We supply rolling platforms to builders of outdoor delivery, patrol and inspection robots. They fit their own bodies and computers.
We need a four-wheeled, battery-powered, drive-by-wire chassis with Ackermann steering.

1. Payload 200 kg. The chassis itself should weigh no more than 90 kg, ready to run.
2. It must pass a 900 mm gate and be no longer than 1,800 mm.
3. It must turn within a radius of 3 m, measured at its outermost corner.
4. The system voltage is 48 V and the rated drive power 2.4 kW. Fully loaded, it must reach 40 km/h on level hard ground, climb short 20% ramps and cover 10 km on a charge.
5. It must steer from lock to lock while loaded, standing and braked.
6. On rough paths, each loaded wheel must take a 20 mm bump before its stop. Loaded and level, everything between and beyond the wheels must clear 60 mm.
7. Customers fix their bodies with M6 or M8 T-nuts in 8 mm slots. The mounting surface must be no higher than 350 mm.
8. If a stop button is pressed, or power or the command signal is lost, it must brake, keep its steering angle and stay parked on the 20% ramp. It must also stop for obstacles ahead and for contact at either end.
9. It must use the 4.00-10 tubeless tyres that our customers stock. Front wheels must fit four M10 studs on a 100 mm circle.
10. It works outdoors in rain, and takes its commands by radio or CAN.
11. The battery must come out with hand tools while the customer's body stays on.
12. We expect to buy 150 a year. This is a middle-priced product: cost matters, but not more than reliable stopping and steering.

# The design

### What a loaded wheel must carry

I size for 300 kg: the payload plus 100 kg, in case the chassis comes out heavy.

- **Wheel load:** 300 × 9.81 / 4 = 736 N, taken as double on a bump.
- **Side force:** 0.8 × 736 = 590 N at the tyre's 228 mm radius, a moment of 134 N m.
- **Ramp:** 577 N of slope plus 59 N of rolling drag (coefficient 0.02). Two driven wheels need 636 × 0.228 / 2 = 73 N m each.

### Which wheels steer, drive and brake

| Choice | Taken | Alternative, and why it loses |
|---|---|---|
| Steering | Front axle | Steering both axles turns tighter, but needs a second rack and servo. One axle already meets 3 m. |
| Drive | A hub motor in each rear wheel | One motor with a differential fills the space between the rails. Its half shafts get only 147 mm between arm pivots for two joints. |
| Suspension | Wishbones with a leaning damper | An upright damper, 140 mm long on an eye 160 mm up, ends at 300 mm. The top plate is at 278 mm. |
| Brake | Hydraulic, applied by a spring | Motor braking is lost with the power. |

The wheelbase is 900 mm. Full lock is 28° on the inner wheel and 22° on the outer, so the turning centre lies 900 / tan 22° − 272 = 1,956 mm from the centreline. The front bumper's tip, 400 mm out and 1,193 mm ahead of the rear axle, sweeps 2.64 m.

### Turning braked tyres at a standstill

The steering axis meets the ground 71 mm inboard of the tyre's middle. A braked tyre, which also twists on its 108 mm width, resists with 736 × 0.8 × √(0.071² + 0.108² / 8) = 47 N m.

- **Straight ahead:** both levers are about 88 mm, so the rack needs 94 / 0.088 = 1.07 kN.
- **Full lock:** the inner lever shrinks to about 48 mm, and the need rises to about 1.5 kN.

The geared servo gives 14 N m, 28 N m at peak. On the 12.75 mm pinion radius that is 1.1 kN and 2.2 kN, so full lock uses peak torque. The keyed coupling is rated 40 N m. At 80 mm/s the 70 mm of rack travel takes 0.9 s. The servo's brake closes without current and holds the angle. Four degrees of caster centres the wheels.

### Travel under a low deck

Each spring gives 61 N/mm and moves about 0.56 of the wheel's travel, so the wheel rate is 61 × 0.56² = 19 N/mm. The payload's 490 N a wheel takes up about 25 mm of 51 mm, leaving 26 mm. All four corners share the damper, spring, pivots and bushes.

### A motor held from one side

Direct drive needs no gearbox. Each motor gives 35 N m rated and 100 N m at peak, so the ramp is a short-time load. Continuous climbing stops near 8%: (2 × 35 / 0.228 − 59) / 2,943. A thermistor lets the drive protect the winding.

The fixed axle's 25 mm shank sits in a boss welded into the carrier. Its 13 mm bore carries the cable. Side force and wheel load make 134 + 736 × 0.046 = 168 N m, or about 120 MPa in the shank.

The front spindle is more highly stressed: about 163 N m on 20 mm gives 208 MPa, so it is quenched and tempered steel. The worst front bearing sees about 4 kN, against roughly 6.5 kN static for a 6204. With the centre of mass 0.5 m up, a bend at the edge of tipping brings it to 6.6 kN, so the controller must limit the speed in bends; how far has to be worked out.

### Braking with the power gone

A spring pushes the master cylinder, and an actuator holds it back through a clutch that needs current. The spring gives 950 N held off and 800 N with the pads on. On a 14 mm bore that is 5.2 MPa. With 26 mm pistons, friction of 0.35 and a 75 mm radius, each disc gives 145 N m. Together they hold 1.27 kN at the ground, against 577 N on the ramp.

The stop buttons and a switch on the control board lie in series with the contactor coil and that clutch. The board opens its switch for a contact edge, an infrared sensor or a silent radio or CAN unit, and its watchdog opens it if the controller hangs.

Two infrared sensors look ahead and two aft; the aft pair counts only in reverse. Without it the contact edge would stand alone there, and that is only 16 mm deep. The controller's software, not yet in the model, must hold reverse to 3 km/h. On level ground with a grip of 0.5, the front tyres, lightened by the braking, then give 0.5 × 1,471 / (1 + 0.5 × 0.5 / 0.9) = 576 N, which stops 300 kg in 0.18 m. With 0.25 m for a delay of 0.3 s, and 0.14 m from sensor to bumper, the aft sensors must see at least 0.6 m. Ahead, at 40 km/h, the same grip gives 0.5 × 1,471 / (1 − 0.5 × 0.5 / 0.9) = 1,018 N: 18.2 m to stop, 3.3 m of delay and 0.1 m to the bumper make about 22 m. The front sensors have no such range stated: ones that see so far must be fitted, or the buyer asked for a lower speed.

### Carrying the body past the covers

The frame is 30 × 30 × 1.5 mm tube. If the side rails take everything, each outrigger carries 490 N at 136 mm: about 45 MPa, or 90 MPa on a bump. Aluminium spacers pass the load through slots in the plastic covers, which can then slide off with the rails in place.

### Materials and processes at 150 a year

This volume pays for jigs and simple forming tools, not for die-casting or injection tools.

| Pieces | Material | Process | What it asks of the shape |
|---|---|---|---|
| Frame tubes, bumper beams | S235 | Sawn, drilled, welded | Square cuts; mitres only on bumper arms |
| Clevises, steering bed | S235, 3–4 mm | Laser, folded | Few bends, open flanges |
| Wishbones, uprights | S355, 6–8 mm | Laser, welded, reamed | Seats finished after welding |
| Spindles, motor axles | 42CrMo4 | Turned; axles also milled | Spindle seats cut in one chucking |
| Rack, pinion | C45 | Toothed, hardened, ground | Grinding stock on the seats |
| Front wheels, motor rims and covers | A356 | Sand cast, turned | Draft, machining stock |
| Decks, box, plates | 5052, 2 mm | Laser, folded, coated | Deck corners slit and sealed, box corners welded |
| Rails and beds | 6063-T6 | Extruded, sawn | Constant section |
| Covers, mudguards | ASA, 2.5 mm | Thermoformed, trimmed | Draft, rounded corners |

Motor windings and magnets, dampers, bearings, calipers, servo, actuator, drives and battery are bought.

### Power, cables and water

Drives, steering and the 12 V supply draw 60 + 4 + 3 = 67 A. The main fuse is 70 A and the battery is rated 80 A. Cables pass the top plate in sealing grommets. Deck and box stand on foam gaskets. Motor cables and brake hoses hang with slack beside the moving arms.

### Building it and opening it again

1. Weld the frame, arms and uprights; ream; coat.
2. Fit the steering gear, dampers and arms.
3. Fit front hubs and brakes, then the bench-built motors.
4. Fit the tray with the brake unit, the top plate with the electronics, then the battery.
5. Bleed the brake with the power on. Fit bumpers, decks, rails and covers.

For a battery change, the right side cover comes off to reach the plugs. Four screws then release the hatch, and the battery comes down on it.

### Check against the brief

| Need | Verdict |
|---|---|
| 200 kg payload | Static strength met in the sections worked above, even at double load: outriggers 90 of 235 MPa, spindles 416 of 750 MPa. The front bearings need the speed limit in bends. Wishbones, and fatigue at the spindles' steps and axles' keyways, to be worked out; welds to be tested |
| 90 kg own mass | Missed: estimated at about 102 kg. At least 12 kg must come off, plus what rear brakes add; a mass list by piece must show where, or the buyer be asked to take up to 100 kg, the most that these sums allow for and still 2 kg less than now |
| 900 × 1,800 mm | Met with the wheels straight: about 806 mm over the rear mudguards, 1,608 mm long. At full lock the front tyres span more than 900 mm |
| 3 m radius | Met: 2.64 m |
| 48 V, 2.4 kW | Met: two motors of 1,200 W |
| 40 km/h | To be tested: 2,400 W gives 216 N at that speed, of which rolling takes 59 N; the body's air drag is unknown |
| 20% ramp | Torque met at peak; duration to be tested. Not met at a sharp foot, where the rear bumper can touch |
| 10 km | To be tested: 480 Wh × 0.75 / 59 N = 22 km at low speed. 10 km allow 130 N in all; up to what speed air drag keeps within that has to be worked out with the body |
| Steering at a standstill | Met, with peak torque at full lock |
| 20 mm bump, 60 mm clear | Met: 26 mm and 74 mm |
| Slots, 350 mm height | Met: 8.2 mm slots, rail tops at 304 mm |
| Stop and park | Front brake force met, rear brakes missing, 22 m of sight ahead not shown; stopping distance, the sensors' range and wet grip to be tested |
| Tyres and studs | Met: 4.00-10, four M10 on 100 mm |
| Rain | To be tested; battery, converter, brake actuator, steering servo and encoder, infrared sensors and panel fittings lie outside the gaskets, so their makers must state their sealing |
| Radio or CAN | Met: receiver and two CAN sockets |
| Battery change | Met, from below: 89 mm high with its hatch, under 101 mm of loaded clearance |
| Middle price | Not costed: parts and work must be priced before release |

These are the weak spots:

- Only the front wheels have friction brakes, on one hydraulic circuit. Facing uphill, with the centre of mass 0.5 m up, the front tyres need a friction of about 0.5 to hold. Each rear wheel must get its own spring-applied brake, released by current; with the same grip, anything over 577 × 0.228 / 2 = 66 N m each holds the ramp if the hydraulics fail. In a stop from speed it must close a few seconds late, even without power: all four at once would leave 1,471 − (1,270 + 577) × 0.5 / 0.9 = 445 N on the rear tyres, which would lock and let the tail swing round. Its current and its room have still to be found, as carrier and motor stand 2 mm apart.
- Loaded, the rear bumper clears a slope of only about 11°, so it can touch at the sharp foot of a 20% ramp. Its contact edge would then stop the climb, so this bumper and the outer ends of its arms must sit higher; how much has to be worked out with the springs' squat and the tail cover above. The front bumper clears about 14°, less as the nose dives, and must be checked for the way down.
- The deck and its screws stand up to 15 mm above the rails, the sensors 46 mm and the rear box 111 mm, so bodies need feet or a step, and must leave the sensors a free view. The fuses lie under the box.
- Backing down a 20% ramp with a grip of 0.5, the front brakes can just hold the chassis but hardly slow it, so the aft sensors can't be relied on there. What the rear brakes can do about it has to be worked out with them.

Open points, not yet in the model below, hold up its release: rear brakes, the rear bumper's height, the front sensors' range, and the mass, until it is down to 90 kg or the buyer agrees to more.

design.py (build123d, millimetres) builds the pieces and their assembly, and ends with product, the parts list, where each made piece names the folder of its shop programs. Its other words: bodies: what moves as one, the first standing still; joins: how the copies of a body hold; joints: a tree, each at 0 in the pose drawn; stops: copies that meet at the end of a range; loops: pins that close a linkage; couples: gears, screws, belts and cables; rolls: how it runs on the floor; springs: their two ends; cables: drawn only; order: each copy with the way it comes from, and how far; show: about six seconds of the product at work; along: threaded on before the wire is fixed; bends: pressed aside as the other moves; carries: the load of its use; yearly: how many are made in a year; spec: the ratings, loads, sizes and flows of such a product; drives: what moves each axis; tools: tool points with their payload. Part 1 of 4:

FILE: design.py
"""Drive-by-wire chassis: Ackermann-steered front axle, two hub motors at the rear, four sprung wheels. +x points to the tail, +y to the right."""

from math import acos, atan2, cos, degrees, hypot, pi, radians, sin, sqrt, tan

from build123d import *


# ---------------------------------------------------------------- main sizes
WHEELBASE = 900
FRONT_TRACK, REAR_TRACK = 686, 692
FRONT_X, REAR_X = -WHEELBASE / 2, WHEELBASE / 2
TYRE_R, TYRE_W, SIPES = 228, 108, 48  # 4.00-10
AXLE_Z = TYRE_R
SIDES = (-1, 1)  # left, right
AXLE_X, TRACK = {"front": FRONT_X, "rear": REAR_X}, {"front": FRONT_TRACK, "rear": REAR_TRACK}

# ---------------------------------------------------------------- frame
TUBE, TUBE_WALL, TUBE_R = 30, 1.5, 3
FRAME_BOTTOM, FRAME_TOP = 132, 276
LOWER_Z, UPPER_Z = FRAME_BOTTOM + TUBE / 2, FRAME_TOP - TUBE / 2
RAIL_Y = 90
FRONT_RAIL_X, REAR_RAIL_X = -626, 652
POD_X, POD_SUPPORT = 12, 152
OUTRIGGER_X = (POD_X - POD_SUPPORT, POD_X + POD_SUPPORT)
LOWER_ENDS = (-585, 610)
OUTRIGGER_END, FRONT_CROSS_HALF, REAR_CROSS_HALF = 256, 160, 225
SHEET, SHEET_R = 2, 2  # aluminium sheet and its inside bend radius
STEEL, STEEL_R = 3, 3  # steel sheet and its inside bend radius
PLATE_TOP = FRAME_TOP + SHEET

# ---------------------------------------------------------------- deck and rear box
DECK_X, DECK_HALF, DECK_TOP = (-305, 606), 165, 312
DECK_FOOT, DECK_FOOT_X = 24, (-165, 190)
PANEL_X, PANEL_L, PANEL_W, PANEL_T, PANEL_LAP = -120, 304, 150, 3, 12
NOSE_DECK_X, NOSE_DECK_HALF, NOSE_DECK_TOP, NOSE_DECK_CORNER = -440, 130, 306, 40
NOSE_DECK_SCREW = (-357, 105)
BOX_X, BOX_HALF, BOX_TOP, BOX_BROW, BOX_RIDGE_X, BOX_FLANGE = (228, 578), 218, 415, 358, 378, 28
BOX_SCREW_Y = 130
BOX_WINDOW = (BOX_X[0] + 10, BOX_X[1] - 12, -140, 140, 12)  # in the deck
GASKET_T, GASKET_GAP = 3, 2  # the foam under the deck and under the box, free and squeezed
DECK_BASE, BOX_BASE = PLATE_TOP + GASKET_GAP, DECK_TOP + GASKET_GAP
BOX_STOP = (-180, 384)  # stop button on the rear wall: y, z

# ---------------------------------------------------------------- payload rails
BED_Z, BED_W, BED_H, BED_WALL = 282, 70, 22, 1.5
SLOT_W, SLOT_H, SLOT = 40, 20, 8.2  # takes slot-8 T-nuts
SIDE_RAIL_Y = 241
RAIL_LENGTH = {"front": 346, "side": 372, "rear": 454}
RAIL_SCREW = {"front": 130, "side": POD_SUPPORT, "rear": 185}
RAIL_CAP, CAP_SILL = 3, 4

# ---------------------------------------------------------------- white covers
SKIN, DRAFT, SOFT_WASHER = 2.5, 3, 1
COVER_TOP = 281.5
NOSE_RIM_X, NOSE_DEPTH, NOSE_HALF, NOSE_BOTTOM = -590, 102, 191, 152
TAIL_RIM_X, TAIL_DEPTH, TAIL_HALF, TAIL_BOTTOM = 620, 130, 274, 152
POD_RIM_Y, POD_DEPTH, POD_HALF, POD_BOTTOM = 204, 94, 202, 135
CONSOLE_X, CONSOLE_HALF, CONSOLE_Z, CONSOLE_H = 746, 225, 225, 62

# ---------------------------------------------------------------- mudguards
FENDER_R, FENDER_HALF, FENDER_ARC, FENDER_WALL = 300, 60, 34, 2.5  # the arch's radius, half width and half angle
FENDER_SKIRT, SKIRT_SLOPE = 38, 20.5  # its lower edge: depth at the crown, fall toward the ends
FENDER_LIFT = {"front": -20, "rear": 3}  # centre of the arch above the axle
FENDER_INSET = 4  # from the tyre's middle plane
TAB_HALF, TAB_OUT, TAB_TOP, TAB_BOTTOM = 60, 80, 287, 212

# ---------------------------------------------------------------- bumpers
BEAM_W, BEAM_H, BEAM_HALF = 40, 30, 298
BEAM_X = {"front": -700, "rear": 776}  # inner faces
APRON_HALF, APRON_DEPTH, BUMPER_SCREW = 157, 70, (29, 135)
BUMPER_SPLAY, BUMPER_LAP = 16, 50  # its arms' angle, and how far they reach under the frame
BLADE_W, BLADE_H, BLADE_R = 10, 25, 30
EDGE_DEPTH, EDGE_H, EDGE_KINK, EDGE_SWEEP, EDGE_WING = 16, 26, 312, 16, 82

# ---------------------------------------------------------------- suspension, the same at all four corners
PIVOT_Y, OUTER_Y, ARM_DROP = 125, 272, 15
PIVOT_Z = {"lower": LOWER_Z, "upper": 257}
ARM_L, ARM_SLOPE = hypot(OUTER_Y - PIVOT_Y, ARM_DROP), degrees(atan2(ARM_DROP, OUTER_Y - PIVOT_Y))
ARM_T, ARM_BASE, ARM_FORK = 6, 96, {"lower": 48, "upper": 68}
ARM_GAP_R = 30  # where a lower arm's legs run into its web
ARM_SWING = (-2, 20)  # at the wheel 5 mm of droop and 51 of bump; the rated load takes up 25 of these
CLEVIS_GAP, CLEVIS_R, CLEVIS_REACH = 26.4, 13, 20  # the bolt draws the legs onto a sleeve of 26
EYE_D, EYE_L, BUSH_D, BUSH_L, SLEEVE_D, PIVOT_D, PIVOT_L = 26, 22, 20, 26, 14, 10, 50
BUSH_BORE = SLEEVE_D + 0.2  # as bought; pressing it into the eye closes it by 0.09
SHOCK_SEAT = (99, ARM_T / 2 + CLEVIS_REACH)  # its lower eye on the lower arm
SPRING_FOOT, SPRING_HEAD = 25, 23  # from the shock's eyes: on the bump stop the spring is still 6 mm from solid
SPRING_OD, SPRING_WIRE, SPRING_COILS, SPRING_PRELOAD = 50, 7, 5, 3.8  # 61 N/mm: the bump stop comes at twice the laden weight
BALL_SEAT_D, SPINDLE_SEAT, STUD_SEAT, STUD_COLLAR, UPRIGHT_T = 25, 25, 10.02, 18, 8
BALL_AHEAD = {"lower": 8, "upper": 0}  # of the front axle: 4 degrees of caster and 18 of trail centre the wheels
KNUCKLE_Y, CARRIER_Y = 296, OUTER_Y + CLEVIS_REACH  # inboard faces
STAY_T, STAY_SCREW, TAB_SCREW = 4, (18, 72), (30, 229)

# ---------------------------------------------------------------- steering
RACK_X, RACK_Z, RACK_D, RACK_HALF, RACK_TRAVEL = FRONT_X + 65, 193, 20, 95, 35
MODULE, PINION_TEETH, RACK_PITCH_LINE, RACK_GAPS = 1.5, 17, 6.5, 21
PINION_R = MODULE * PINION_TEETH / 2
PINION_UP = RACK_PITCH_LINE + PINION_R
HOUSING_X, HOUSING_Y, HOUSING_Z, GUIDE_D = 24, 30, (-37, 40), 26  # about the rack's axis
HOUSING_FOOT, CAP_SCREW, YOKE_D, YOKE_Z = (16, 22), (23, 26), 16, -22
YOKE_SPRING = {"outer": 14, "wire": 2, "coils": 3, "preload": 3}
BED_T, SERVO_FACE, SERVO_PCD = 4, 76, 52
INNER_BALL_Y, STEERING_ARM, TIE_BALL_Z = 113, (79, 38), 177  # 28 and 22 degrees at full lock
TIE_COLLAR, TIE_STUD_TOP = 16, 37  # from a rod end's ball: its stud passes under the upper wishbone at full lock and full bump

# ---------------------------------------------------------------- wheels: z runs outward from the tyre's middle plane
BEAD_R, BEAD_Z, FLANGE_R, RIM_Z = 126.6, 35, 140.6, 41  # rim 10 x MT 2.75 for tubeless tyres
BEAD_TAPER, BEAD_W, HUMP_R, WELL_R, WELL_Z = 5, 11, 126.25, 113.6, 6  # its bead seats, safety humps and well
BEAD_GRIP = 0.5  # the seats squeeze the tyre's beads by so much
TOE_R = BEAD_R - BEAD_W * tan(radians(BEAD_TAPER))
SEAT_R = 23.49  # N7 seat for bearings of 47
SPOKES, SPOKE_Z, PAD_Z, HUB_PILOT = 8, 22, (13, 25), 58
STUD_PCD, STUDS, STUD_L, NUT_SEAT = 100, 4, 35, 23
HUB_Z, HUB_FLANGE_Z, DISC_Z, DISC_D, DISC_PCD = (-31, 21), 1, -20.8, 180, 72
CALIPER_SCREW = (-72, 42)
COVER_SCREWS, COVER_PCD, COVER_R, COVER_FACE, MOTOR_Z, ROTOR_R = 9, 227, 120, 40, 24, 105
MAGNET_R, STATOR_R, STATOR_BORE, STACK, SLOTS, POLES = 100, 96.5, 120, 35, 36, 48
AXLE_SHANK, AXLE_SHOULDER, AXLE_SEAT = 25, CARRIER_Y + UPRIGHT_T - REAR_TRACK / 2, 28
AXLE_BOSS_D, AXLE_BOSS_SPIGOT, AXLE_BOSS_L = 42, 38, 28
VALVE_R, VALVE_ANGLE = 113, 60
HALL_BOARD, HALL_R, HALL_SLOTS = (46, 16), 82, (80, 90, 100)  # neighbouring slots are 240 electrical degrees apart

# ---------------------------------------------------------------- what the covers hide
TRAY_X, TRAY_HALF, TRAY_SCREW = (-165, 189), 196, 122
BATTERY, BATTERY_PAD, STRAP_SCREW = (250, 130, 75), 3, 143
BATTERY_PLUGS, BATTERY_PLUG_Z, BATTERY_PLUG_OUT = {"battery": 38, "minus": 68, "plus": 108}, 55, 8  # on its right side, behind the pod
HATCH_HALF, HATCH_EAR, HATCH_SCREW, HATCH_GAP = (155, 74), (100, 102), 85, 1
BAY_Y, BRAKE_X, BRAKE_Z, BRAKE_SPAN, BRAKE_EAR, BRAKE_STROKE = 155, 28, 172, 50, 27, 18
BRAKE_SPRING = {"outer": 36, "wire": 5, "coils": 9, "fitted": 70, "free": 110}  # 950 N held off, 800 N on the pads, 520 N at the end of the stroke
BOARD_PLUGS = {  # the control board's sockets: x, y and pins
    "supply": (55, 23, 2), "receiver": (55, 8, 4), "brake": (55, -15, 6),
    "panel": (-31, -40, 11), "box stop": (-12, -40, 2), "left sensor": (-2, -40, 3), "front edge": (8, -40, 2), "encoder": (21, -40, 5), "steering": (36, -40, 3),
    "rear edge": (-36, 40, 2), "drives": (-22, 40, 3), "contactor": (-8, 40, 2), "battery": (6, 40, 3), "right sensor": (22, 40, 3)}
BOARD, BOARD_X, BOARD_HOLE, BOARD_LIFT = (110, 80), -220, (50, 35), 8
CASED = {  # length, width, height, place and turn of the units that are held by two ears
    "Converter": ((90, 64, 34), [(-58, BAY_Y, FRAME_BOTTOM, 0)]),
    "Radio receiver": ((70, 46, 18), [(-10, -6, PLATE_TOP, 0)]),
    "Fuse holder": ((90, 36, 30), [(256, 0, PLATE_TOP, 90)]),
    "Contactor": ((44, 44, 56), [(316, 0, PLATE_TOP, 0)]),
    "Motor drive": ((176, 100, 52), [(446, side * 56, PLATE_TOP, 0) for side in SIDES]),
    "Reservoir": ((40, 40, 24), [(-350, -42, PLATE_TOP, 0)])}  # under the nose deck, above every hose and caliper
FUSE_PLUGS = {"plus": 39, "minus": 26, "converter": 13, "key": 0, "servo": -39}  # along the fuse holder's front
UNIT_PLUGS = {"Fuse holder": [*((y, 18, 24) for y in FUSE_PLUGS.values()), (-43, 0, 18), (43, 0, 18)], "Contactor": [(0, 20, 12)], "Converter": [(-30, -26, 36), (30, -26, 36)], "Radio receiver": [(-37, 14, 11)],
              "Motor drive": [(-85, 0, 42), *((x, y, 24) for x, y in ((-90, -38), (-90, 38), (90, -38), (90, 38)))]}
EAR = 9  # from a case's end to its screw
PLATE_SCREWS = [(x, side * RAIL_Y) for x in (-400, -50, 225, 565) for side in SIDES]
DECK_SCREWS = [(x, side * 180) for x in (-100, 124, 590) for side in SIDES]
BOX_SCREWS = [(x, side * BOX_SCREW_Y) for x in (BOX_X[0] - 16, BOX_X[1] + 16) for side in SIDES]
GROMMET_HOLE, BAY_WAY = {4: 12, 7: 32, 11: 32}, 129
GROMMETS = {  # by diameter: each cable passes the top plate in a grommet that closes on it
    4: {"left post": (-574, -146), "right post": (-574, 146), "left sensor": (-225, -66), "right sensor": (-198, 66), "front edge": (-208, -60), "encoder": (-191, -54), "steering": (-174, -66),
        "battery": (POD_X + BATTERY_PLUGS["battery"], BAY_WAY), "rear edge": (590, 40)},
    7: {"supply": (-88, BAY_WAY), "converter": (-28, BAY_WAY), "minus": (POD_X + BATTERY_PLUGS["minus"], BAY_WAY), "plus": (POD_X + BATTERY_PLUGS["plus"], BAY_WAY), "brake": (2, -BAY_WAY),
        "key": (200, FUSE_PLUGS["key"]), "servo": (200, FUSE_PLUGS["servo"]), "panel": (578, -40)},
    11: {"left": (304, -56), "right": (304, 56)}}
SENSOR_X, SENSOR_Y, SENSOR_Z, SENSOR_POST_Y = -662, 172, 338, 155
TAB_T, END_TAB_Y, END_TAB_REACH, POD_TAB_REACH = 5, 50, 32, 26  # tabs that hold the covers' lower walls
CONSOLE = {"Lamp": (-185, 185), "Key switch": (-120,), "Charge socket": (-88,), "Socket": (-62, -36), "Push button": (-12, 12), "Display": (56,), "Stop button": (114,)}
CONSOLE_SCREWS = [(y, z) for y in (-141, 141) for z in (-25, 25)]


# ---------------------------------------------------------------- sketch helpers
def outline(points):
    """A closed face through (x, y) or (x, y, corner radius) points."""
    corners, edges = [], []
    for k, p in enumerate(points):
        a, b, c = (Vector(*q[:2]) for q in (points[k - 1], p, points[(k + 1) % len(points)]))
        if len(p) > 2 and p[2]:
            u, v = (a - b).normalized(), (c - b).normalized()
            half = acos(u.dot(v)) / 2
            back = p[2] / tan(half)
            corners.append((b + u * back, b + (u + v).normalized() * (p[2] / sin(half) - p[2]), b + v * back))
        else:
            corners.append((b, None, b))
    for (start, middle, end), following in zip(corners, corners[1:] + corners[:1]):
        if middle is not None:
            edges.append(Edge.make_three_point_arc(start, middle, end))
        if (following[0] - end).length > 1e-6:
            edges.append(Edge.make_line(end, following[0]))
    clockwise = sum(a[0] * b[1] - a[1] * b[0] for a, b in zip(points, [*points[1:], points[0]])) < 0
    return outline(points[::-1]) if clockwise else Face(Wire(edges))


def mirrored(half):
    """The points of a figure that is symmetric about x = 0, from those of its right half."""
    return [*half, *((-p[0], *p[1:]) for p in reversed(half) if p[0])]


def inset(points, by):
    """An open chain of points moved to its left; its radii follow."""
    moved = []
    for k, p in enumerate(points):
        ways = [(Vector(*b[:2]) - Vector(*a[:2])).normalized() for a, b in zip(points[max(k - 1, 0):k + 1], points[max(k - 1, 0) + 1:k + 2])]
        u, v = ways[0], ways[-1]
        q = Vector(*p[:2]) + Vector(-u.Y - v.Y, u.X + v.X) * (by / (1 + u.dot(v)))
        moved.append((q.X, q.Y, p[2] - by * (1 if u.cross(v).Z > 0 else -1)) if len(p) > 2 and p[2] else (q.X, q.Y))
    return moved


def strip(points, thick, radius):
    """The section of a folded sheet: one face runs through the points, the metal lies to their left."""
    turns = [(Vector(*b) - Vector(*a)).cross(Vector(*c) - Vector(*b)).Z for a, b, c in zip(points, points[1:], points[2:])]
    face = [points[0], *((*p, radius + thick * (turn > 0)) for p, turn in zip(points[1:], turns)), points[-1]]
    return outline(face + inset(face, thick)[::-1])


def polar(r, angle):
    return r * cos(radians(angle)), r * sin(radians(angle))


def ring_of(r, count, first=0):
    return [polar(r, first + 360 * k / count) for k in range(count)]


def pairs(x, y):
    """The four corners (+-x, +-y)."""
    return [(sx * x, sy * y) for sx in SIDES for sy in SIDES]


def box_outline(x0, x1, y0, y1, r=0):
    return outline([(x0, y0, r), (x1, y0, r), (x1, y1, r), (x0, y1, r)])


def sleeve(bore, d, z0, z1, edge=0):
    """The half section of a plain ring or pin, its outer edges broken."""
    a, b = bore / 2, d / 2
    return [(a, z0), (b - edge, z0), (b, z0 + edge), (b, z1 - edge), (b - edge, z1), (a, z1)] if edge else [(a, z0), (b, z0), (b, z1), (a, z1)]


def spin(profile, mode=Mode.ADD):
    """Revolves a half section of (radius, z) points about Z."""
    revolve(Plane.XZ * outline(profile), Axis.Z, mode=mode)


def prism(plane, face, start, end, mode=Mode.ADD):
    """Extrudes a face drawn on a plane, from start to end along the plane's normal."""
    extrude(plane.offset(start) * face, end - start, dir=plane.z_dir, mode=mode)


def pegs(plane, points, d, start, end, mode=Mode.ADD):
    """Cylinders along the plane's normal, from start to end."""
    with Locations(plane.offset((start + end) / 2)), Locations(*points):
        Cylinder(d / 2, abs(end - start), mode=mode)


def drill(plane, points, d, start, end):
    pegs(plane, points, d, start, end, Mode.SUBTRACT)


def tapped(plane, points, size, start, end):
    """Blind tapped holes from start to end, with the tap drill and its point beyond."""
    pitch, way = PITCH[size], 1 if end > start else -1
    core, floor = (size - pitch) / 2, end + way * 2.5 * pitch
    section = Plane.XZ * outline([(0, start), (size / 2, start), (size / 2, end), (core, end), (core, floor), (0, floor + way * 0.6 * core)])
    with Locations(plane), Locations(*points):
        add(Solid.revolve(section, 360, Axis.Z), mode=Mode.SUBTRACT)


def fold(plane, a, b, angle, leg, thick, radius):
    """A flange on the edge from a to b of a sheet that lies on the plane, to the left of that edge. A positive angle folds up. Gives the leg's plane: x along the edge, y out along the leg."""
    start, end = plane.from_local_coords(a), plane.from_local_coords(b)
    along = (end - start).normalized()
    hinge = Axis(start + plane.z_dir * (thick + radius if angle > 0 else -radius), along * (-1 if angle > 0 else 1))
    edge = Face(Wire.make_polygon([start, end, end + plane.z_dir * thick, start + plane.z_dir * thick]))
    revolve(edge, hinge, abs(angle))
    root = Plane(hinge.position + ((start + end) / 2 - hinge.position).rotate(hinge, abs(angle)), -along, plane.z_dir.rotate(hinge, abs(angle)))
    half = (end - start).length / 2
    prism(root, outline(leg if isinstance(leg, list) else mirrored([(half, 0), (half, leg)])), 0, thick)
    return root


PITCH = {3: 0.5, 4: 0.7, 5: 0.8, 6: 1, 8: 1.25, 10: 1.5, 12: 1.75}
CLINCH_HOLE = {4: 5.4, 5: 6.4}
RIVET_NUT_HOLE = {5: 7, 6: 9, 8: 11}
CENTRE = [(0, 0)]
PLAN = Plane.XY
SIDE = Plane.XZ  # drawn in x and z; its normal is -y
END = Plane.YZ  # drawn in y and z; its normal is +x


# ================================================================ welded frame: tubes lie along x
def frame_tube(x0, x1, top=(), bottom=()):
    """Square tube with holes (x, diameter) in its upper and lower walls."""
    with BuildPart() as p:
        with BuildSketch(END.offset(x0)):
            RectangleRounded(TUBE, TUBE, TUBE_R)
            RectangleRounded(TUBE - 2 * TUBE_WALL, TUBE - 2 * TUBE_WALL, TUBE_R - TUBE_WALL, mode=Mode.SUBTRACT)
        extrude(amount=x1 - x0)
        for holes, way in ((top, 1), (bottom, -1)):
            for x, d in holes:
                drill(PLAN, [(x, 0)], d, 0, way * TUBE)
    return p.part


VENT = 4
CLIP_X, CLIP_HOLE, CLIP_DROP = (FRONT_X - 47, REAR_X - 55), 6.5, 9  # ties that hold the brake hoses and the motors' cables under the upper rails
HOSE_CLIP_Y = (116, 132)  # two more under an outrigger, where the hoses leave the left bay
TIE_HALF, POST_HALF = RAIL_Y - TUBE / 2, (UPPER_Z - LOWER_Z - TUBE) / 2
END_POST_X = (LOWER_ENDS[0] + TUBE / 2, LOWER_ENDS[1] - TUBE / 2)


def make_upper_rail():
    return frame_tube(FRONT_RAIL_X + TUBE / 2, REAR_RAIL_X - TUBE / 2, top=[(x, RIVET_NUT_HOLE[5]) for x, _ in PLATE_SCREWS[::2]], bottom=[(0, VENT), *((x, CLIP_HOLE) for x in CLIP_X)])


def make_lower_rail():
    return frame_tube(*LOWER_ENDS, bottom=[(POD_X + s * x, RIVET_NUT_HOLE[6]) for x in (TRAY_SCREW, HATCH_SCREW) for s in SIDES])


def make_front_cross_tube():
    return frame_tube(-FRONT_CROSS_HALF, FRONT_CROSS_HALF, top=[(s * RAIL_SCREW["front"], RIVET_NUT_HOLE[6]) for s in SIDES])


def make_rear_cross_tube():
    return frame_tube(-REAR_CROSS_HALF, REAR_CROSS_HALF, top=[(s * RAIL_SCREW["rear"], RIVET_NUT_HOLE[6]) for s in SIDES])


def make_outrigger():
    return frame_tube(RAIL_Y + TUBE / 2, OUTRIGGER_END, top=[(SIDE_RAIL_Y, RIVET_NUT_HOLE[6])], bottom=[(y, CLIP_HOLE) for y in HOSE_CLIP_Y])


def make_tie_tube():
    return frame_tube(-TIE_HALF, TIE_HALF, bottom=[(0, VENT)])


def make_post():
    return frame_tube(-POST_HALF, POST_HALF, bottom=[(0, VENT)])


def make_clevis():
    """Its bolt lies on the x axis, its back toward -y."""
    x = CLEVIS_GAP / 2 + STEEL
    with BuildPart() as p:
        prism(PLAN, strip([(-x, CLEVIS_R), (-x, -CLEVIS_REACH), (x, -CLEVIS_REACH), (x, CLEVIS_R)], STEEL, STEEL_R), -CLEVIS_R, CLEVIS_R)
        fillet(p.edges().filter_by(Axis.X).group_by(Axis.Y)[-1], CLEVIS_R - 1)
        drill(END, CENTRE, PIVOT_D + 0.3, -x, x)
    return p.part


ARM_REACH = {end: abs(BEAM_X[end] - x) + BUMPER_LAP for end, x in zip(BEAM_X, LOWER_ENDS)}  # from the beam inward


def bumper_arm_ends(end):
    return [x / cos(radians(BUMPER_SPLAY)) for x in (BUMPER_SCREW[0] - ARM_REACH[end], BUMPER_SCREW[0])]


def bumper_arm(end):
    """About the bumper's screw; the beam bears on its mitred end. Turned over, it serves on the other side."""
    x0, x1 = bumper_arm_ends(end)
    with BuildPart() as p:
        add(frame_tube(x0, x1 + TUBE))
        drill(PLAN, CENTRE, RIVET_NUT_HOLE[8], -TUBE, TUBE)
        split(bisect_by=Plane((x1, 0, 0), z_dir=(*polar(1, -BUMPER_SPLAY), 0)), keep=Keep.BOTTOM)
    return p.part


def make_front_bumper_arm():
    return bumper_arm("front")


def make_rear_bumper_arm():
    return bumper_arm("rear")


def make_gusset():
    """Between a lower rail's end and a bumper arm."""
    with BuildPart() as p:
        prism(PLAN, box_outline(-BUMPER_LAP / 2, BUMPER_LAP / 2, -26, 26, 4), -STEEL, 0)
    return p.part


def cover_tab(reach):
    """Its tapped hole is at the origin, its welded end toward -x; it slopes with the cover's wall."""
    length = (reach - TAB_T * sin(radians(DRAFT))) / cos(radians(DRAFT))
    with BuildPart() as p:
        prism(PLAN, outline([(-length, -10), (10, -10, 6), (10, 10, 6), (-length, 10)]), 0, TAB_T)
        drill(PLAN, CENTRE, 5, 0, TAB_T)
    return p.part


def make_nose_tab():
    return cover_tab(LOWER_ENDS[0] - NOSE_RIM_X + END_TAB_REACH)


def make_tail_tab():
    return cover_tab(TAIL_RIM_X - LOWER_ENDS[1] + END_TAB_REACH)


def make_pod_tab():
    return cover_tab(POD_RIM_Y - RAIL_Y - TUBE / 2 + POD_TAB_REACH)


def make_steering_bed():
    """About the rack's axis; its upright carries the servo."""
    floor = Plane.XY.offset(HOUSING_Z[0] - BED_T)
    x, up = SERVO_FACE - 2 * BED_T, PINION_UP - HOUSING_Z[0] - BED_T
    with BuildPart() as p:
        prism(floor, outline([(-32, -TIE_HALF), (x - 22, -TIE_HALF), (x, -36), (x, 36), (x - 22, TIE_HALF), (-32, TIE_HALF)]), 0, BED_T)
        drill(floor, pairs(*HOUSING_FOOT), 6.6, 0, BED_T)
        upright = fold(floor, (x, -36), (x, 36), 90, mirrored([(36, 0), (36, up + 31, 10)]), BED_T, BED_T)
        drill(upright, [(0, up)], 40.2, 0, BED_T)  # takes the reducer's spigot of 40
        drill(upright, [(u, up + v) for u, v in ring_of(SERVO_PCD / 2, 4, 45)], 5.5, 0, BED_T)
    return p.part


# ================================================================ bumpers: x runs outward from the beam's inner face, z = 0 is its top
EDGE_Z = (-6 - EDGE_H, -6)
EDGE_LEAD = [(0, sum(EDGE_Z) / 2)]  # the way of the contact edge's lead


def make_bumper_beam():
    with BuildPart() as p:
        with BuildSketch(SIDE):
            with Locations((BEAM_W / 2, -BEAM_H / 2)):
                RectangleRounded(BEAM_W, BEAM_H, TUBE_R)
                RectangleRounded(BEAM_W - 2 * TUBE_WALL, BEAM_H - 2 * TUBE_WALL, TUBE_R - TUBE_WALL, mode=Mode.SUBTRACT)
        extrude(amount=BEAM_HALF, both=True)
        drill(END, EDGE_LEAD, 8, 0, BEAM_W)
    return p.part


def make_apron():
    """Flush with the beam's top; it lies on the two arms."""
    with BuildPart() as p:
        prism(PLAN, outline([(0, -APRON_HALF), (0, APRON_HALF), (-APRON_DEPTH, APRON_HALF, 10), (-APRON_DEPTH, -APRON_HALF, 10)]), -STEEL, 0)
        drill(PLAN, [(-BUMPER_SCREW[0], s * BUMPER_SCREW[1]) for s in SIDES], 9.5, -STEEL, 0)
    return p.part


def edge_line(x):
    back, out = polar(EDGE_WING, 90 + EDGE_SWEEP)
    return inset([(BEAM_W + back, EDGE_KINK + out), (BEAM_W, EDGE_KINK), (BEAM_W, -EDGE_KINK), (BEAM_W + back, -EDGE_KINK - out)], x)


BLADE_LINE = [Vector(x, y, EDGE_LEAD[0][1]) for x, y in edge_line(BLADE_W / 2)]


def make_bumper_blade():
    """A flat tube, its wings bent back."""
    with BuildPart() as p:
        with BuildLine() as line:
            FilletPolyline(*BLADE_LINE, radius=BLADE_R)
        with BuildSketch(Plane(BLADE_LINE[0], (0, 0, 1), BLADE_LINE[1] - BLADE_LINE[0])):
            RectangleRounded(BLADE_H, BLADE_W, 2)
            RectangleRounded(BLADE_H - 2 * TUBE_WALL, BLADE_W - 2 * TUBE_WALL, 2 - TUBE_WALL, mode=Mode.SUBTRACT)
        sweep(path=line.line)
        drill(END, EDGE_LEAD, 8, BEAM_W, BEAM_W + BLADE_W)
    return p.part


def make_contact_edge():
    bend = BLADE_R + BLADE_W / 2
    with BuildPart() as p:
        inner = [(*q, r) for q, r in zip(edge_line(BLADE_W), (0, bend, bend, 0))]
        outer = [(*q, r) for q, r in zip(edge_line(BLADE_W + EDGE_DEPTH), (0, 120, 120, 0))]
        prism(PLAN, outline(inner + outer[::-1]), *EDGE_Z)
        face = [e for e in p.edges() if e.center().X > BEAM_W + BLADE_W + 2 and e.bounding_box().size.Z < 1 and abs(e.center().Y) < EDGE_KINK + EDGE_WING - 15]
        fillet(face, 8)
        for end, way in ((0, 1), (-1, -1)):  # end caps
            with Locations(Pos(*edge_line(BLADE_W + EDGE_DEPTH / 2 + 0.5)[end], sum(EDGE_Z) / 2) * Rot(0, 0, way * EDGE_SWEEP) * Pos(0, -way * 7)):
                Box(EDGE_DEPTH + 1, 18, EDGE_H + 2)
    return p.part


def make_tube_plug(width, height, r):
    w, h = width / 2 - TUBE_WALL, height / 2 - TUBE_WALL
    with BuildPart() as p:
        prism(SIDE, box_outline(-width / 2, width / 2, -height / 2, height / 2, r), -2.5, 0)
        prism(SIDE, box_outline(-w, w, -h, h, r - TUBE_WALL), 0, 8)  # its gripping ribs are left smooth
        prism(SIDE, box_outline(2 - w, w - 2, 2 - h, h - 2, 1), 0, 8, Mode.SUBTRACT)
    return p.part


# ================================================================ white covers: thermoformed, drawn along +x from a rim at x = 0
def cover_block(plan, side, edge_r, wall):
    """The solid between a half plan and a side profile, with rounded edges, less the wall all round."""
    plan = inset([(x, -y) for x, y in plan] + plan[::-1], wall)
    side = inset(side, wall)
    with BuildPart() as block:
        prism(PLAN, outline(plan), 0, 400)
        prism(SIDE, outline(side), -400, 400, Mode.INTERSECT)
        rim = block.faces().sort_by(Axis.X)[0].edges()
        fillet([e for e in block.edges() if e not in rim], edge_r - wall)
    return block.part


def lean(run):
    return run * tan(radians(DRAFT))


def nose_form(wall):
    d, chamfer_ = NOSE_DEPTH, 18
    plan = [(-10, NOSE_HALF + lean(10)), (d - chamfer_, NOSE_HALF - lean(d - chamfer_)), (d + 5, NOSE_HALF - chamfer_ - 7)]
    side = [(-5, NOSE_BOTTOM - lean(5)), (d - 12, NOSE_BOTTOM + lean(d - 12)), (d, NOSE_BOTTOM + 52), (d, COVER_TOP - lean(d)), (-5, COVER_TOP + lean(5))]
    return cover_block(plan, side, 9, wall)


def pod_form(wall):
    d = POD_DEPTH
    plan = [(-10, POD_HALF + lean(10)), (d + 5, POD_HALF - lean(d + 5))]
    side = [(-5, POD_BOTTOM - lean(5)), (d - 6, POD_BOTTOM + lean(d - 6)), (d, COVER_TOP - lean(d)), (-5, COVER_TOP + lean(5))]
    return cover_block(plan, side, 14, wall)


def hollow(floor, corners, draft, wall):
    """What a recess with sloping sides and a rounded floor takes out of a cover's outside, or of its inside."""
    rim = inset([corners[-1], *corners, corners[0]], -wall * tan(radians(45 - draft / 2)))[1:-1]
    with BuildPart() as room:
        extrude(floor.offset(-wall) * outline(rim), 25, taper=-draft)
        fillet(room.faces().sort_by(Axis(floor.origin, floor.z_dir))[0].edges(), 4 if wall else 2.2)
    return room.part


def tail_form(wall):
    d, corner, bulge, scoop_x = TAIL_DEPTH, 36, 13, 102
    plan = [(-10, TAIL_HALF + lean(10)), (d - corner, TAIL_HALF - lean(d - corner)), (d + 5, TAIL_HALF - corner + 1)]
    side = [(-5, TAIL_BOTTOM - lean(5)), (d, TAIL_BOTTOM + lean(d)), (d, COVER_TOP - lean(d)), (-5, COVER_TOP + lean(5))]
    lip_plan = [(d - 25, 232), (d + bulge + 5, 166)]
    lip_side = [(d - 20, TAIL_BOTTOM + 9), (d + bulge, TAIL_BOTTOM + 15), (d + bulge, COVER_TOP - 13), (d - 20, COVER_TOP - 10)]
    x, y, floor = CONSOLE_HALF + 2, CONSOLE_H / 2 + 2, CONSOLE_X - TAIL_RIM_X - SHEET
    with BuildPart() as form:
        add(cover_block(plan, side, 10, wall))
        add(cover_block(lip_plan, lip_side, 5, wall))  # brow and chin
        add(hollow(Plane((scoop_x, 0, COVER_TOP - 8), (1, 0, -0.06), (0.06, 0, 1)), [(0, 172, 8), (0, -172, 8), (70, -188, 8), (70, 188, 8)], 40, wall), mode=Mode.SUBTRACT)
        add(hollow(END.offset(floor), [(-x, CONSOLE_Z + y, 6), (-x, CONSOLE_Z - y, 6), (x, CONSOLE_Z - y, 6), (x, CONSOLE_Z + y, 6)], 5, wall), mode=Mode.SUBTRACT)
        if not wall:  # the sheet rounds the recess's mouth
            sides = [f for f in form.faces() if f.center().X > floor + 2.2 and max(abs(f.center().Z - CONSOLE_Z) - y, abs(f.center().Y) - x) < 1.5 and f.normal_at().X < 0.2]
            rims = [e for f in sides for e in f.edges()]
            fillet([e for e in rims if rims.count(e) == 1 and e.center().X > floor + 2.5], SKIN + 1)
    return form.part


def cover_shell(form):
    with BuildPart() as shell:
        add(form(0))
        add(form(SKIN), mode=Mode.SUBTRACT)
        split(bisect_by=END)
    return shell.part


def floor_plane(bottom, x):
    """The inside of a cover's lower wall, x from its rim."""
    return Plane((x, 0, bottom + lean(x) + SKIN / cos(radians(DRAFT))), (cos(radians(DRAFT)), 0, sin(radians(DRAFT))), (-sin(radians(DRAFT)), 0, cos(radians(DRAFT))))


COVER_SLOT = 18
COVERS = {  # bottom, the spacers' slots above, and the screws' holes below: (from the rim, across)
    "nose": (NOSE_BOTTOM, (NOSE_RIM_X - FRONT_RAIL_X, RAIL_SCREW["front"]), (END_TAB_REACH, END_TAB_Y)),
    "tail": (TAIL_BOTTOM, (REAR_RAIL_X - TAIL_RIM_X, RAIL_SCREW["rear"]), (END_TAB_REACH, END_TAB_Y)),
    "pod": (POD_BOTTOM, (SIDE_RAIL_Y - POD_RIM_Y, RAIL_SCREW["side"]), (POD_TAB_REACH, POD_SUPPORT))}


def cover_holes(which):
    bottom, above, below = COVERS[which]
    for y in (-above[1], above[1]):  # open to the rim, so that the cover slides off with the rail left on
        prism(PLAN, box_outline(-20, above[0] + COVER_SLOT / 2, y - COVER_SLOT / 2, y + COVER_SLOT / 2, COVER_SLOT / 2), FRAME_TOP, BED_Z, Mode.SUBTRACT)
    drill(floor_plane(bottom, below[0]), [(0, s * below[1]) for s in SIDES], 6, -SKIN - 1, 1)


def make_nose_cover():
    with BuildPart() as p:
        add(cover_shell(nose_form))
        cover_holes("nose")
    return p.part


def make_side_pod():
    with BuildPart() as p:
        add(cover_shell(pod_form))
        cover_holes("pod")
    return p.part


TAIL_WINDOW = (218, 18)  # behind the control panel


def make_tail_cover():
    with BuildPart() as p:
        add(cover_shell(tail_form))
        cover_holes("tail")
        floor = END.offset(CONSOLE_X - TAIL_RIM_X - SHEET)
        prism(floor, box_outline(-TAIL_WINDOW[0], TAIL_WINDOW[0], CONSOLE_Z - TAIL_WINDOW[1], CONSOLE_Z + TAIL_WINDOW[1], 10), -SKIN - 1, 1, Mode.SUBTRACT)
        drill(floor, [(y, CONSOLE_Z + z) for y, z in CONSOLE_SCREWS], 4.5, -SKIN - 1, 1)
    return p.part


# ================================================================ mudguard: about the centre of its arch, tab toward -y
def fender_form(wall):
    """An arch with rounded ends, and the boss that runs down into its tab."""
    r, h = FENDER_R, FENDER_HALF
    section = END * outline(inset([(h + 6, r - 110), (h - 1, r - 11, 24), (0, r + 3, 150), (1 - h, r - 11, 24), (-h - 6, r - 110)], wall))
    tab_side = inset([(TAB_HALF + 3, TAB_BOTTOM - 40), (TAB_HALF - 10, TAB_TOP + 12), (10 - TAB_HALF, TAB_TOP + 12), (-TAB_HALF - 3, TAB_BOTTOM - 40)], wall)
    tab_end = inset([(-8, TAB_BOTTOM - 40), (-8, TAB_TOP + 1), (-46, TAB_TOP), (-TAB_OUT, TAB_TOP - 36), (-TAB_OUT - 4, TAB_BOTTOM - 40)], wall)
    slope = Plane((0, -TAB_OUT, TAB_TOP - 36), (1, 0, 0), (0, 46 - TAB_OUT, -36))
    dimple = inset([(48, 24), (14, -6, 0 if wall else 5), (-14, -6, 0 if wall else 5), (-48, 24)], wall)
    with BuildPart() as tab:
        prism(END, outline(tab_end), -100, 100)
        prism(SIDE, outline(tab_side), -100, 100, Mode.INTERSECT)
        fillet([e for e in tab.edges() if e.center().Y < -15 and e.center().Z > TAB_BOTTOM - 20], 9 - wall)
    with BuildPart() as end:
        revolve(section.split(SIDE, Keep.BOTTOM), Axis.Z, -180)
    with BuildPart() as form:
        revolve(section.rotate(Axis.Y, -FENDER_ARC), Axis.Y, 2 * FENDER_ARC)
        add([Rot(0, 0, angle) * Rot(0, FENDER_ARC, 0) * end.part for angle in (0, 180)])
        arch = form.part
        add(tab.part)
        if not wall:  # the sheet rounds the corner between tab and arch
            fillet([e for e in new_edges(arch, tab.part, combined=form.part) if e.center().Y < 2 - h and e.center().Z > r - 100], 2)
        prism(slope, outline(dimple), -90, 30, Mode.SUBTRACT)
    return form.part


def skirt_line(drop=0):
    """The right half of the mudguard's lower edge, from beyond its tip to the crown."""
    apex, reach = FENDER_R - FENDER_SKIRT + FENDER_R * (1 / cos(radians(SKIRT_SLOPE)) - 1) - drop, 230
    return [(reach, apex - reach * tan(radians(SKIRT_SLOPE))), (0, apex, FENDER_R)]


def tab_line():
    """The same on the inboard side, where it runs round the tab."""
    tip, (_, apex, _) = skirt_line()
    root = TAB_HALF + 4
    return [tip, (root, apex - root * tan(radians(SKIRT_SLOPE)), 11), (TAB_HALF - 16, TAB_BOTTOM, 8)]


def make_fender():
    with BuildPart() as p:
        add(fender_form(0))
        add(fender_form(FENDER_WALL), mode=Mode.SUBTRACT)
        for line, start, end in ((skirt_line(), -100, FENDER_HALF / 2), (tab_line(), FENDER_HALF / 2, 100)):
            prism(SIDE, outline(mirrored([(line[0][0], 100), *line])), start, end, Mode.SUBTRACT)
        drill(TAB_FACE, TAB_HOLES, 5.5, -FENDER_WALL - 1, 1)
    return p.part


# ================================================================ top plate, deck and rear box: in the product's own coordinates
def ears(name):
    """Where the screws of a cased unit stand."""
    (length, _, _), places = CASED[name]
    return [(x + u, y + v, z) for x, y, z, turn in places for u, v in ring_of(length / 2 + EAR, 2, turn)]


EAR_SCREWS = {z: [(x, y) for name in CASED for x, y, level in ears(name) if level == z] for z in (FRAME_BOTTOM, PLATE_TOP)}
STRAP_SCREWS = [(POD_X + s * STRAP_SCREW, 0) for s in SIDES]
BOARD_SCREWS = [(BOARD_X + x, y) for x, y in pairs(*BOARD_HOLE)]
NOSE_DECK_SCREWS = [(NOSE_DECK_SCREW[0], s * NOSE_DECK_SCREW[1]) for s in SIDES]
BRACKET_HOLES = pairs(30, 22)
BRAKE_SCREWS = [(BRAKE_X + x, y - BAY_Y) for x, y in BRACKET_HOLES]
TRAY_SCREWS, HATCH_SCREWS = ([(POD_X + x, y) for x, y in pairs(half, RAIL_Y)] for half in (TRAY_SCREW, HATCH_SCREW))
BEND = SHEET + SHEET_R


def plate_outline():
    half = [(NOSE_RIM_X - 10, 178, 4), (-215, 178, 20), (-164, POD_RIM_Y + 8, 4), (190, POD_RIM_Y + 8, 4), (222, DECK_HALF + DECK_FOOT, 20),
            *((REAR_X + x, y, 10) for x, y in ((-115, DECK_HALF + DECK_FOOT), (-100, 178), (100, 178), (115, DECK_HALF + DECK_FOOT))), (TAIL_RIM_X + 10, DECK_HALF + DECK_FOOT, 4)]
    return outline(half + [(x, -y, r) for x, y, r in half[::-1]])


def make_top_plate():
    (reservoir, _, _), (place,) = CASED["Reservoir"]
    with BuildPart() as p:
        prism(PLAN, plate_outline(), FRAME_TOP, PLATE_TOP)
        for points, d in ((PLATE_SCREWS, 5.5), (DECK_SCREWS + EAR_SCREWS[PLATE_TOP], CLINCH_HOLE[5]), (NOSE_DECK_SCREWS, 7.1), (BOARD_SCREWS, 4.2), ([place[:2]], reservoir + 1)):
            drill(PLAN, points, d, FRAME_TOP, PLATE_TOP)
        for d, ways in GROMMETS.items():
            drill(PLAN, ways.values(), GROMMET_HOLE[d], FRAME_TOP, PLATE_TOP)
    return p.part


def hatch_outline(gap):
    """A cross: its ears reach under the lower rails."""
    (x, y), (ear_x, ear_y) = ([v + gap for v in half] for half in (HATCH_HALF, HATCH_EAR))
    quarter = [(ear_x, ear_y, 5 + gap), (ear_x, y, 5 - gap), (x, y, 5 + gap)]
    return outline([(POD_X + u, v, r) for u, v, r in mirrored(quarter + [(u, -v, r) for u, v, r in quarter[::-1]])])


def make_battery_hatch():
    """With the battery strapped on it, it comes out downward, and the tray stays."""
    floor = Plane.XY.offset(FRAME_BOTTOM - SHEET)
    with BuildPart() as p:
        prism(floor, hatch_outline(0), 0, SHEET)
        drill(floor, HATCH_SCREWS, 6.6, 0, SHEET)
        drill(floor, STRAP_SCREWS, CLINCH_HOLE[5], 0, SHEET)
    return p.part


def make_tray():
    floor = Plane.XY.offset(FRAME_BOTTOM - SHEET)
    y, reach = TRAY_HALF - BEND, POD_SUPPORT - 22
    with BuildPart() as p:
        half = [(TRAY_X[0], RAIL_Y + 15, 6), (POD_X - reach, y), (POD_X + reach, y), (TRAY_X[1], RAIL_Y + 15, 6)]
        prism(floor, outline(half + [(q[0], -q[1], *q[2:]) for q in half[::-1]]), 0, SHEET)
        for s in SIDES:
            fold(floor, (POD_X + s * reach, s * y), (POD_X - s * reach, s * y), 90, mirrored([(reach, 0), (reach, 18, 5)]), SHEET, SHEET_R)
        prism(floor, hatch_outline(HATCH_GAP), 0, SHEET, Mode.SUBTRACT)
        drill(floor, TRAY_SCREWS, 6.6, 0, SHEET)
        drill(floor, BRAKE_SCREWS, 5.5, 0, SHEET)
        drill(floor, EAR_SCREWS[FRAME_BOTTOM], CLINCH_HOLE[5], 0, SHEET)
    return p.part


def make_battery_strap():
    x, top = BATTERY[0] / 2 + 3, BATTERY[2] + 2 * BATTERY_PAD
    with BuildPart() as p:
        prism(SIDE, strip([(-STRAP_SCREW - 10, 0), (-x, 0), (-x, top), (x, top), (x, 0), (STRAP_SCREW + 10, 0)], SHEET, SHEET_R), -20, 20)
        drill(PLAN, [(s * STRAP_SCREW, 0) for s in SIDES], 5.5, 0, SHEET)
    return p.part


def make_battery_pad():
    with BuildPart() as p:
        prism(PLAN, box_outline(-BATTERY[0] / 2 + 5, BATTERY[0] / 2 - 5, -50, 50, 5), 0, BATTERY_PAD)
    return p.part


def make_strap_pad():
    with BuildPart() as p:
        prism(PLAN, box_outline(-BATTERY[0] / 2 + 5, BATTERY[0] / 2 - 5, -20, 20, 5), 0, BATTERY_PAD + 1)  # squeezed by 1
    return p.part


def make_deck():
    """All four walls stand on the gasket; the slits at the corners and beside the feet are closed with sealant."""
    top = Plane.XY.offset(DECK_TOP - SHEET)
    x0, x1, y, drop = DECK_X[0] + BEND, DECK_X[1] - BEND, DECK_HALF - BEND, DECK_TOP - DECK_BASE - 2 * BEND
    with BuildPart() as p:
        prism(top, box_outline(x0, x1, -y, y), 0, SHEET)
        for s in SIDES:
            ends = [(x0 + 1, s * y), (x1 - 1, s * y)][::-s]
            half = (x1 - x0) / 2 - 1
            wall = fold(top, *ends, -90, mirrored([(half, 0), (half + 2.8, 3), (half + 2.8, drop)]), SHEET, SHEET_R)
            foot = sorted((wall.to_local_coords(Vector(x, 0, 0)).X for x in (DECK_FOOT_X[0], x1)), reverse=True)
            fold(wall, (foot[0], drop), (foot[1], drop), 90, DECK_FOOT - SHEET_R, SHEET, SHEET_R)
            ahead = sorted(wall.to_local_coords(Vector(x, 0, 0)).X for x in (x0 - 1.8, DECK_FOOT_X[0] - 1))
            prism(wall, box_outline(*ahead, drop, drop + BEND), 0, SHEET)
        for x, s in ((x0, -1), (x1, 1)):
            fold(top, (x, -s * (y - 1)), (x, s * (y - 1)), -90, mirrored([(y - 1, 0), (y + 1.8, 3), (y + 1.8, drop + BEND)]), SHEET, SHEET_R)
        window = box_outline(PANEL_X - PANEL_L / 2 + PANEL_LAP, PANEL_X + PANEL_L / 2 - PANEL_LAP, PANEL_LAP - PANEL_W / 2, PANEL_W / 2 - PANEL_LAP, 8)
        prism(top, window, 0, SHEET, Mode.SUBTRACT)  # lets the radio through
        prism(top, box_outline(*BOX_WINDOW), 0, SHEET, Mode.SUBTRACT)
        drill(top, BOX_SCREWS, CLINCH_HOLE[5], 0, SHEET)
        drill(PLAN, DECK_SCREWS, 6, DECK_BASE, DECK_BASE + SHEET)
    return p.part

def make_deck_gasket():
    (x0, x1), y, out, within = DECK_X, DECK_HALF, 4, 6  # how far it stands outside and inside the walls' faces
    half = [(x0, y + out), (DECK_FOOT_X[0], y + out), (DECK_FOOT_X[0], y + DECK_FOOT), (x1 + out, y + DECK_FOOT)]
    with BuildPart() as p:
        prism(PLAN, outline(half + [(u, -v) for u, v in half[::-1]]), 0, GASKET_T)
        prism(PLAN, plate_outline(), 0, GASKET_T, Mode.INTERSECT)
        prism(PLAN, box_outline(x0 + within, x1 - within, within - y, y - within, 4), 0, GASKET_T, Mode.SUBTRACT)
        drill(PLAN, DECK_SCREWS, 6, 0, GASKET_T)
    return p.part


def make_box_gasket():
    with BuildPart() as p:
        prism(PLAN, box_outline(BOX_X[0] - BOX_FLANGE, DECK_X[1] - BEND, BEND - DECK_HALF, DECK_HALF - BEND, 2), 0, GASKET_T)
        prism(PLAN, box_outline(*BOX_WINDOW), 0, GASKET_T, Mode.SUBTRACT)
        drill(PLAN, BOX_SCREWS, 6, 0, GASKET_T)
    return p.part


def make_deck_panel():
    with BuildPart() as p:
        with BuildSketch():
            RectangleRounded(PANEL_L, PANEL_W, 10)
        extrude(amount=PANEL_T)
    return p.part


def make_nose_deck():
    top = Plane.XY.offset(NOSE_DECK_TOP - SHEET)
    x, y, c, back = NOSE_DECK_X, NOSE_DECK_HALF, NOSE_DECK_CORNER, DECK_X[0] - 1
    rim = inset([(back, y), (x + c, y), (x, y - c), (x, c - y), (x + c, -y), (back, -y)], BEND)
    with BuildPart() as p:
        prism(top, outline(rim), 0, SHEET)
        for a, b in zip(rim, rim[1:]):
            a, b = Vector(*a), Vector(*b)
            way, half = (b - a).normalized(), (b - a).length / 2 - 1
            leg = mirrored([(half, 0), (half + 1.5, 3), (half + 1.5, NOSE_DECK_TOP - PLATE_TOP - BEND - 1)])
            fold(top, a + way, b - way, -90, leg, SHEET, SHEET_R)
        drill(top, NOSE_DECK_SCREWS, 5.5, 0, SHEET)
    return p.part


BOX_LINE = [(BOX_X[0] + SHEET, BOX_BASE), (BOX_X[0] + SHEET, BOX_BROW - SHEET), (BOX_RIDGE_X, BOX_TOP - SHEET), (BOX_X[1] - SHEET, BOX_TOP - SHEET), (BOX_X[1] - SHEET, BOX_BASE)]  # its inside
BOX_VENT_Z = 340


def make_box_shell():
    with BuildPart() as p:
        prism(SIDE, strip([(BOX_X[0] - BOX_FLANGE, BOX_BASE), *BOX_LINE, (BOX_X[1] + BOX_FLANGE, BOX_BASE)], SHEET, SHEET_R), -BOX_HALF, BOX_HALF)
        drill(PLAN, BOX_SCREWS, 6, BOX_BASE, BOX_BASE + SHEET)
        drill(END, [BOX_STOP], 22.3, BOX_X[1] - SHEET, BOX_X[1])  # panel hole of a 22 mm button
        drill(END, [(0, BOX_VENT_Z)], 12, BOX_X[0], BOX_X[0] + SHEET)
    return p.part


def make_left_box_side():
    wall, z = SIDE.offset(BOX_HALF - SHEET), BOX_BASE + BEND
    (x0, _), (x1, _) = BOX_LINE[0], BOX_LINE[-1]
    with BuildPart() as p:
        prism(wall, outline([(x0, z), *((*q, SHEET_R) for q in BOX_LINE[1:-1]), (x1, z)]), 0, SHEET)
        fold(wall, (x0 + 1, z), (x1 - 1, z), -90, BOX_HALF - DECK_HALF + 14, SHEET, SHEET_R)  # closes the overhang from below and lies on the gasket
    return p.part


def make_right_box_side():
    with BuildPart() as p:
        add(mirror(make_left_box_side(), SIDE, mode=Mode.PRIVATE))
    return p.part


CONSOLE_HOLES = {"Key switch": 22.3, "Charge socket": 16.2, "Socket": 16.2, "Push button": 16.2, "Stop button": 22.3}
CONSOLE_WINDOWS = {"Lamp": (60, 18), "Display": (44, 24)}


def make_control_panel():
    """x is the product's y, y its z; the face is at z = 0."""
    with BuildPart() as p:
        with BuildSketch():
            RectangleRounded(2 * CONSOLE_HALF, CONSOLE_H, 5)
            for name, (w, h) in CONSOLE_WINDOWS.items():
                with Locations(*((y, 0) for y in CONSOLE[name])):
                    RectangleRounded(w, h, 1, mode=Mode.SUBTRACT)
        extrude(amount=-SHEET)
        for name, d in CONSOLE_HOLES.items():
            drill(PLAN, [(y, 0) for y in CONSOLE[name]], d, -SHEET, 0)
        drill(PLAN, CONSOLE_SCREWS, 4.5, -SHEET, 0)
    return p.part


# ================================================================ payload rails: along x, the bed's underside at z = 0
CHEEK = (SLOT_W / 2 + 0.2, BED_W / 2)
BED_SECTION = mirrored([(CHEEK[1], 0, 1), (CHEEK[1], BED_H, 1), (CHEEK[0], BED_H, 0.5), (CHEEK[0], BED_H - SLOT_H)])
BED_VOID = [(CHEEK[0] + BED_WALL, BED_WALL), (CHEEK[1] - BED_WALL, BED_WALL), (CHEEK[1] - BED_WALL, BED_H - BED_WALL), (CHEEK[0] + BED_WALL, BED_H - BED_WALL)]
SLOT_FLOOR = 9
SLOT_SECTION = mirrored([(SLOT_W / 2, 2, 1), (SLOT_W / 2, BED_H, 1), (SLOT / 2, BED_H), (SLOT / 2, BED_H - 3), (9, BED_H - 3), (9, SLOT_FLOOR + 3), (6, SLOT_FLOOR)])
SLOT_VOID = [(11, 4), (SLOT_W / 2 - 2, 4), (SLOT_W / 2 - 2, BED_H - 2), (11, BED_H - 2)]


def both_sides(void):
    return [void, [(-y, z) for y, z in void]]


def profile_rail(which, section, voids, access=0):
    half, screws = RAIL_LENGTH[which] / 2, [(s * RAIL_SCREW[which], 0) for s in SIDES]
    with BuildPart() as p:
        prism(END, outline(section), -half, half)
        for void in voids:
            prism(END, outline(void), -half, half, Mode.SUBTRACT)
        drill(PLAN, screws, 6.6, 0, BED_H)
        if access:
            drill(PLAN, screws, access, SLOT_FLOOR + 1, BED_H)
    return p.part


def rail_bed(which):
    return profile_rail(which, BED_SECTION, both_sides(BED_VOID))


def slot_rail(which):
    return profile_rail(which, SLOT_SECTION, both_sides(SLOT_VOID), access=11)


def make_front_rail_bed():
    return rail_bed("front")


def make_side_rail_bed():
    return rail_bed("side")


def make_rear_rail_bed():
    return rail_bed("rear")


def make_front_rail():
    return slot_rail("front")


def make_side_rail():
    return slot_rail("side")


def make_rear_rail():
    return slot_rail("rear")


def make_bed_cap():
    with BuildPart() as p:
        prism(END, outline(BED_SECTION), 0, RAIL_CAP)
        prism(END, box_outline(-CHEEK[0], CHEEK[0], 0, CAP_SILL), 0, RAIL_CAP)
        for void in both_sides(BED_VOID):
            prism(END, offset(outline(void), -0.15, mode=Mode.PRIVATE).face(), -8, 0)
        chamfer(p.edges().group_by(Axis.X)[0], 0.6)
    return p.part


def make_rail_cap():
    with BuildPart() as p:
        prism(END, box_outline(-SLOT_W / 2, SLOT_W / 2, CAP_SILL, BED_H, 1), 0, RAIL_CAP)
        for void in both_sides(SLOT_VOID):
            prism(END, outline(void), -6, 0)  # its pegs' gripping ribs are left smooth
    return p.part


SPACER_D = 16


def make_rail_spacer():
    """Carries the payload past the plastic cover, and locates that cover in its slot."""
    with BuildPart() as p:
        spin(sleeve(6.6, SPACER_D, 0, BED_Z - FRAME_TOP, 0.3))
    return p.part


POST_X, POST_T = SENSOR_X + 11, 4  # the back of the sensor head, and the post's thickness


def make_sensor_post():
    """About its foot's screw on the front rail."""
    x, up = POST_X - FRONT_RAIL_X, SENSOR_Z - BED_Z - BED_H
    with BuildPart() as p:
        prism(SIDE, strip([(x, up + 8), (x, 0), (9, 0)], POST_T, POST_T), -7, 7)
        drill(PLAN, CENTRE, 5.5, 0, POST_T)
        drill(END, [(0, up)], 5.5, x, x + POST_T)
    return p.part


# ================================================================ suspension: arms lie about their inner pivot (the x axis) and reach along +y
def wishbone(gap, tip, ball=None):
    """gap: the edge between the legs, from the middle outward; tip: the rest of the outline, from the right leg round to the left one."""
    root, leg = EYE_D / 2, EYE_L / 2 - 1
    half = [*gap, (ARM_BASE - leg, root + 8, 6), (ARM_BASE - leg, root), (ARM_BASE + leg, root), (ARM_BASE + leg, root + 14, 14)]
    with BuildPart() as p:
        prism(PLAN, outline([*half, *tip, *mirrored(half)[len(half):]]), -ARM_T / 2, ARM_T / 2)
        if ball:
            drill(PLAN, [ball], BALL_SEAT_D, -ARM_T, ARM_T)
    return p.part


def front_wishbone(level, gap):
    """As on the right; turned over, it serves on the left."""
    x = -BALL_AHEAD[level]
    return wishbone(gap, [(x, ARM_L + 33, 18)], (x, ARM_L))


def rear_wishbone(level, gap, notch):
    """notch: how far in the fork is open."""
    x, leg, y = ARM_FORK[level], EYE_L / 2 - 1, ARM_L - EYE_D / 2
    return wishbone(gap, mirrored([(x + leg, y - 12, 10), (x + leg, y), (x - leg, y), (x - leg, notch, 10)]))


def make_front_lower_wishbone():
    return front_wishbone("lower", [(24, 68, ARM_GAP_R)])


def make_front_upper_wishbone():
    return front_wishbone("upper", [(0, 138, 22)])


def make_rear_lower_wishbone():
    return rear_wishbone("lower", [(58, 78, ARM_GAP_R)], ARM_L - 26)


def make_rear_upper_wishbone():
    """An H, which leaves room round the axle's nut and its cable."""
    return rear_wishbone("upper", [(72, 54, 14)], 76)


def tube_section(bore, d, z0, z1, edge, stock):
    """A ring with all four edges broken, and stock left in its bore."""
    a = bore / 2
    return [(a - stock, z0 + edge + stock), (a + edge, z0), *sleeve(bore, d, z0, z1, edge)[1:-1], (a + edge, z1), (a - stock, z1 - edge - stock)]


def make_pivot_eye(stock=0):
    with BuildPart() as p:
        spin(tube_section(BUSH_D, EYE_D, -EYE_L / 2, EYE_L / 2, 0.5, stock))
    return p.part
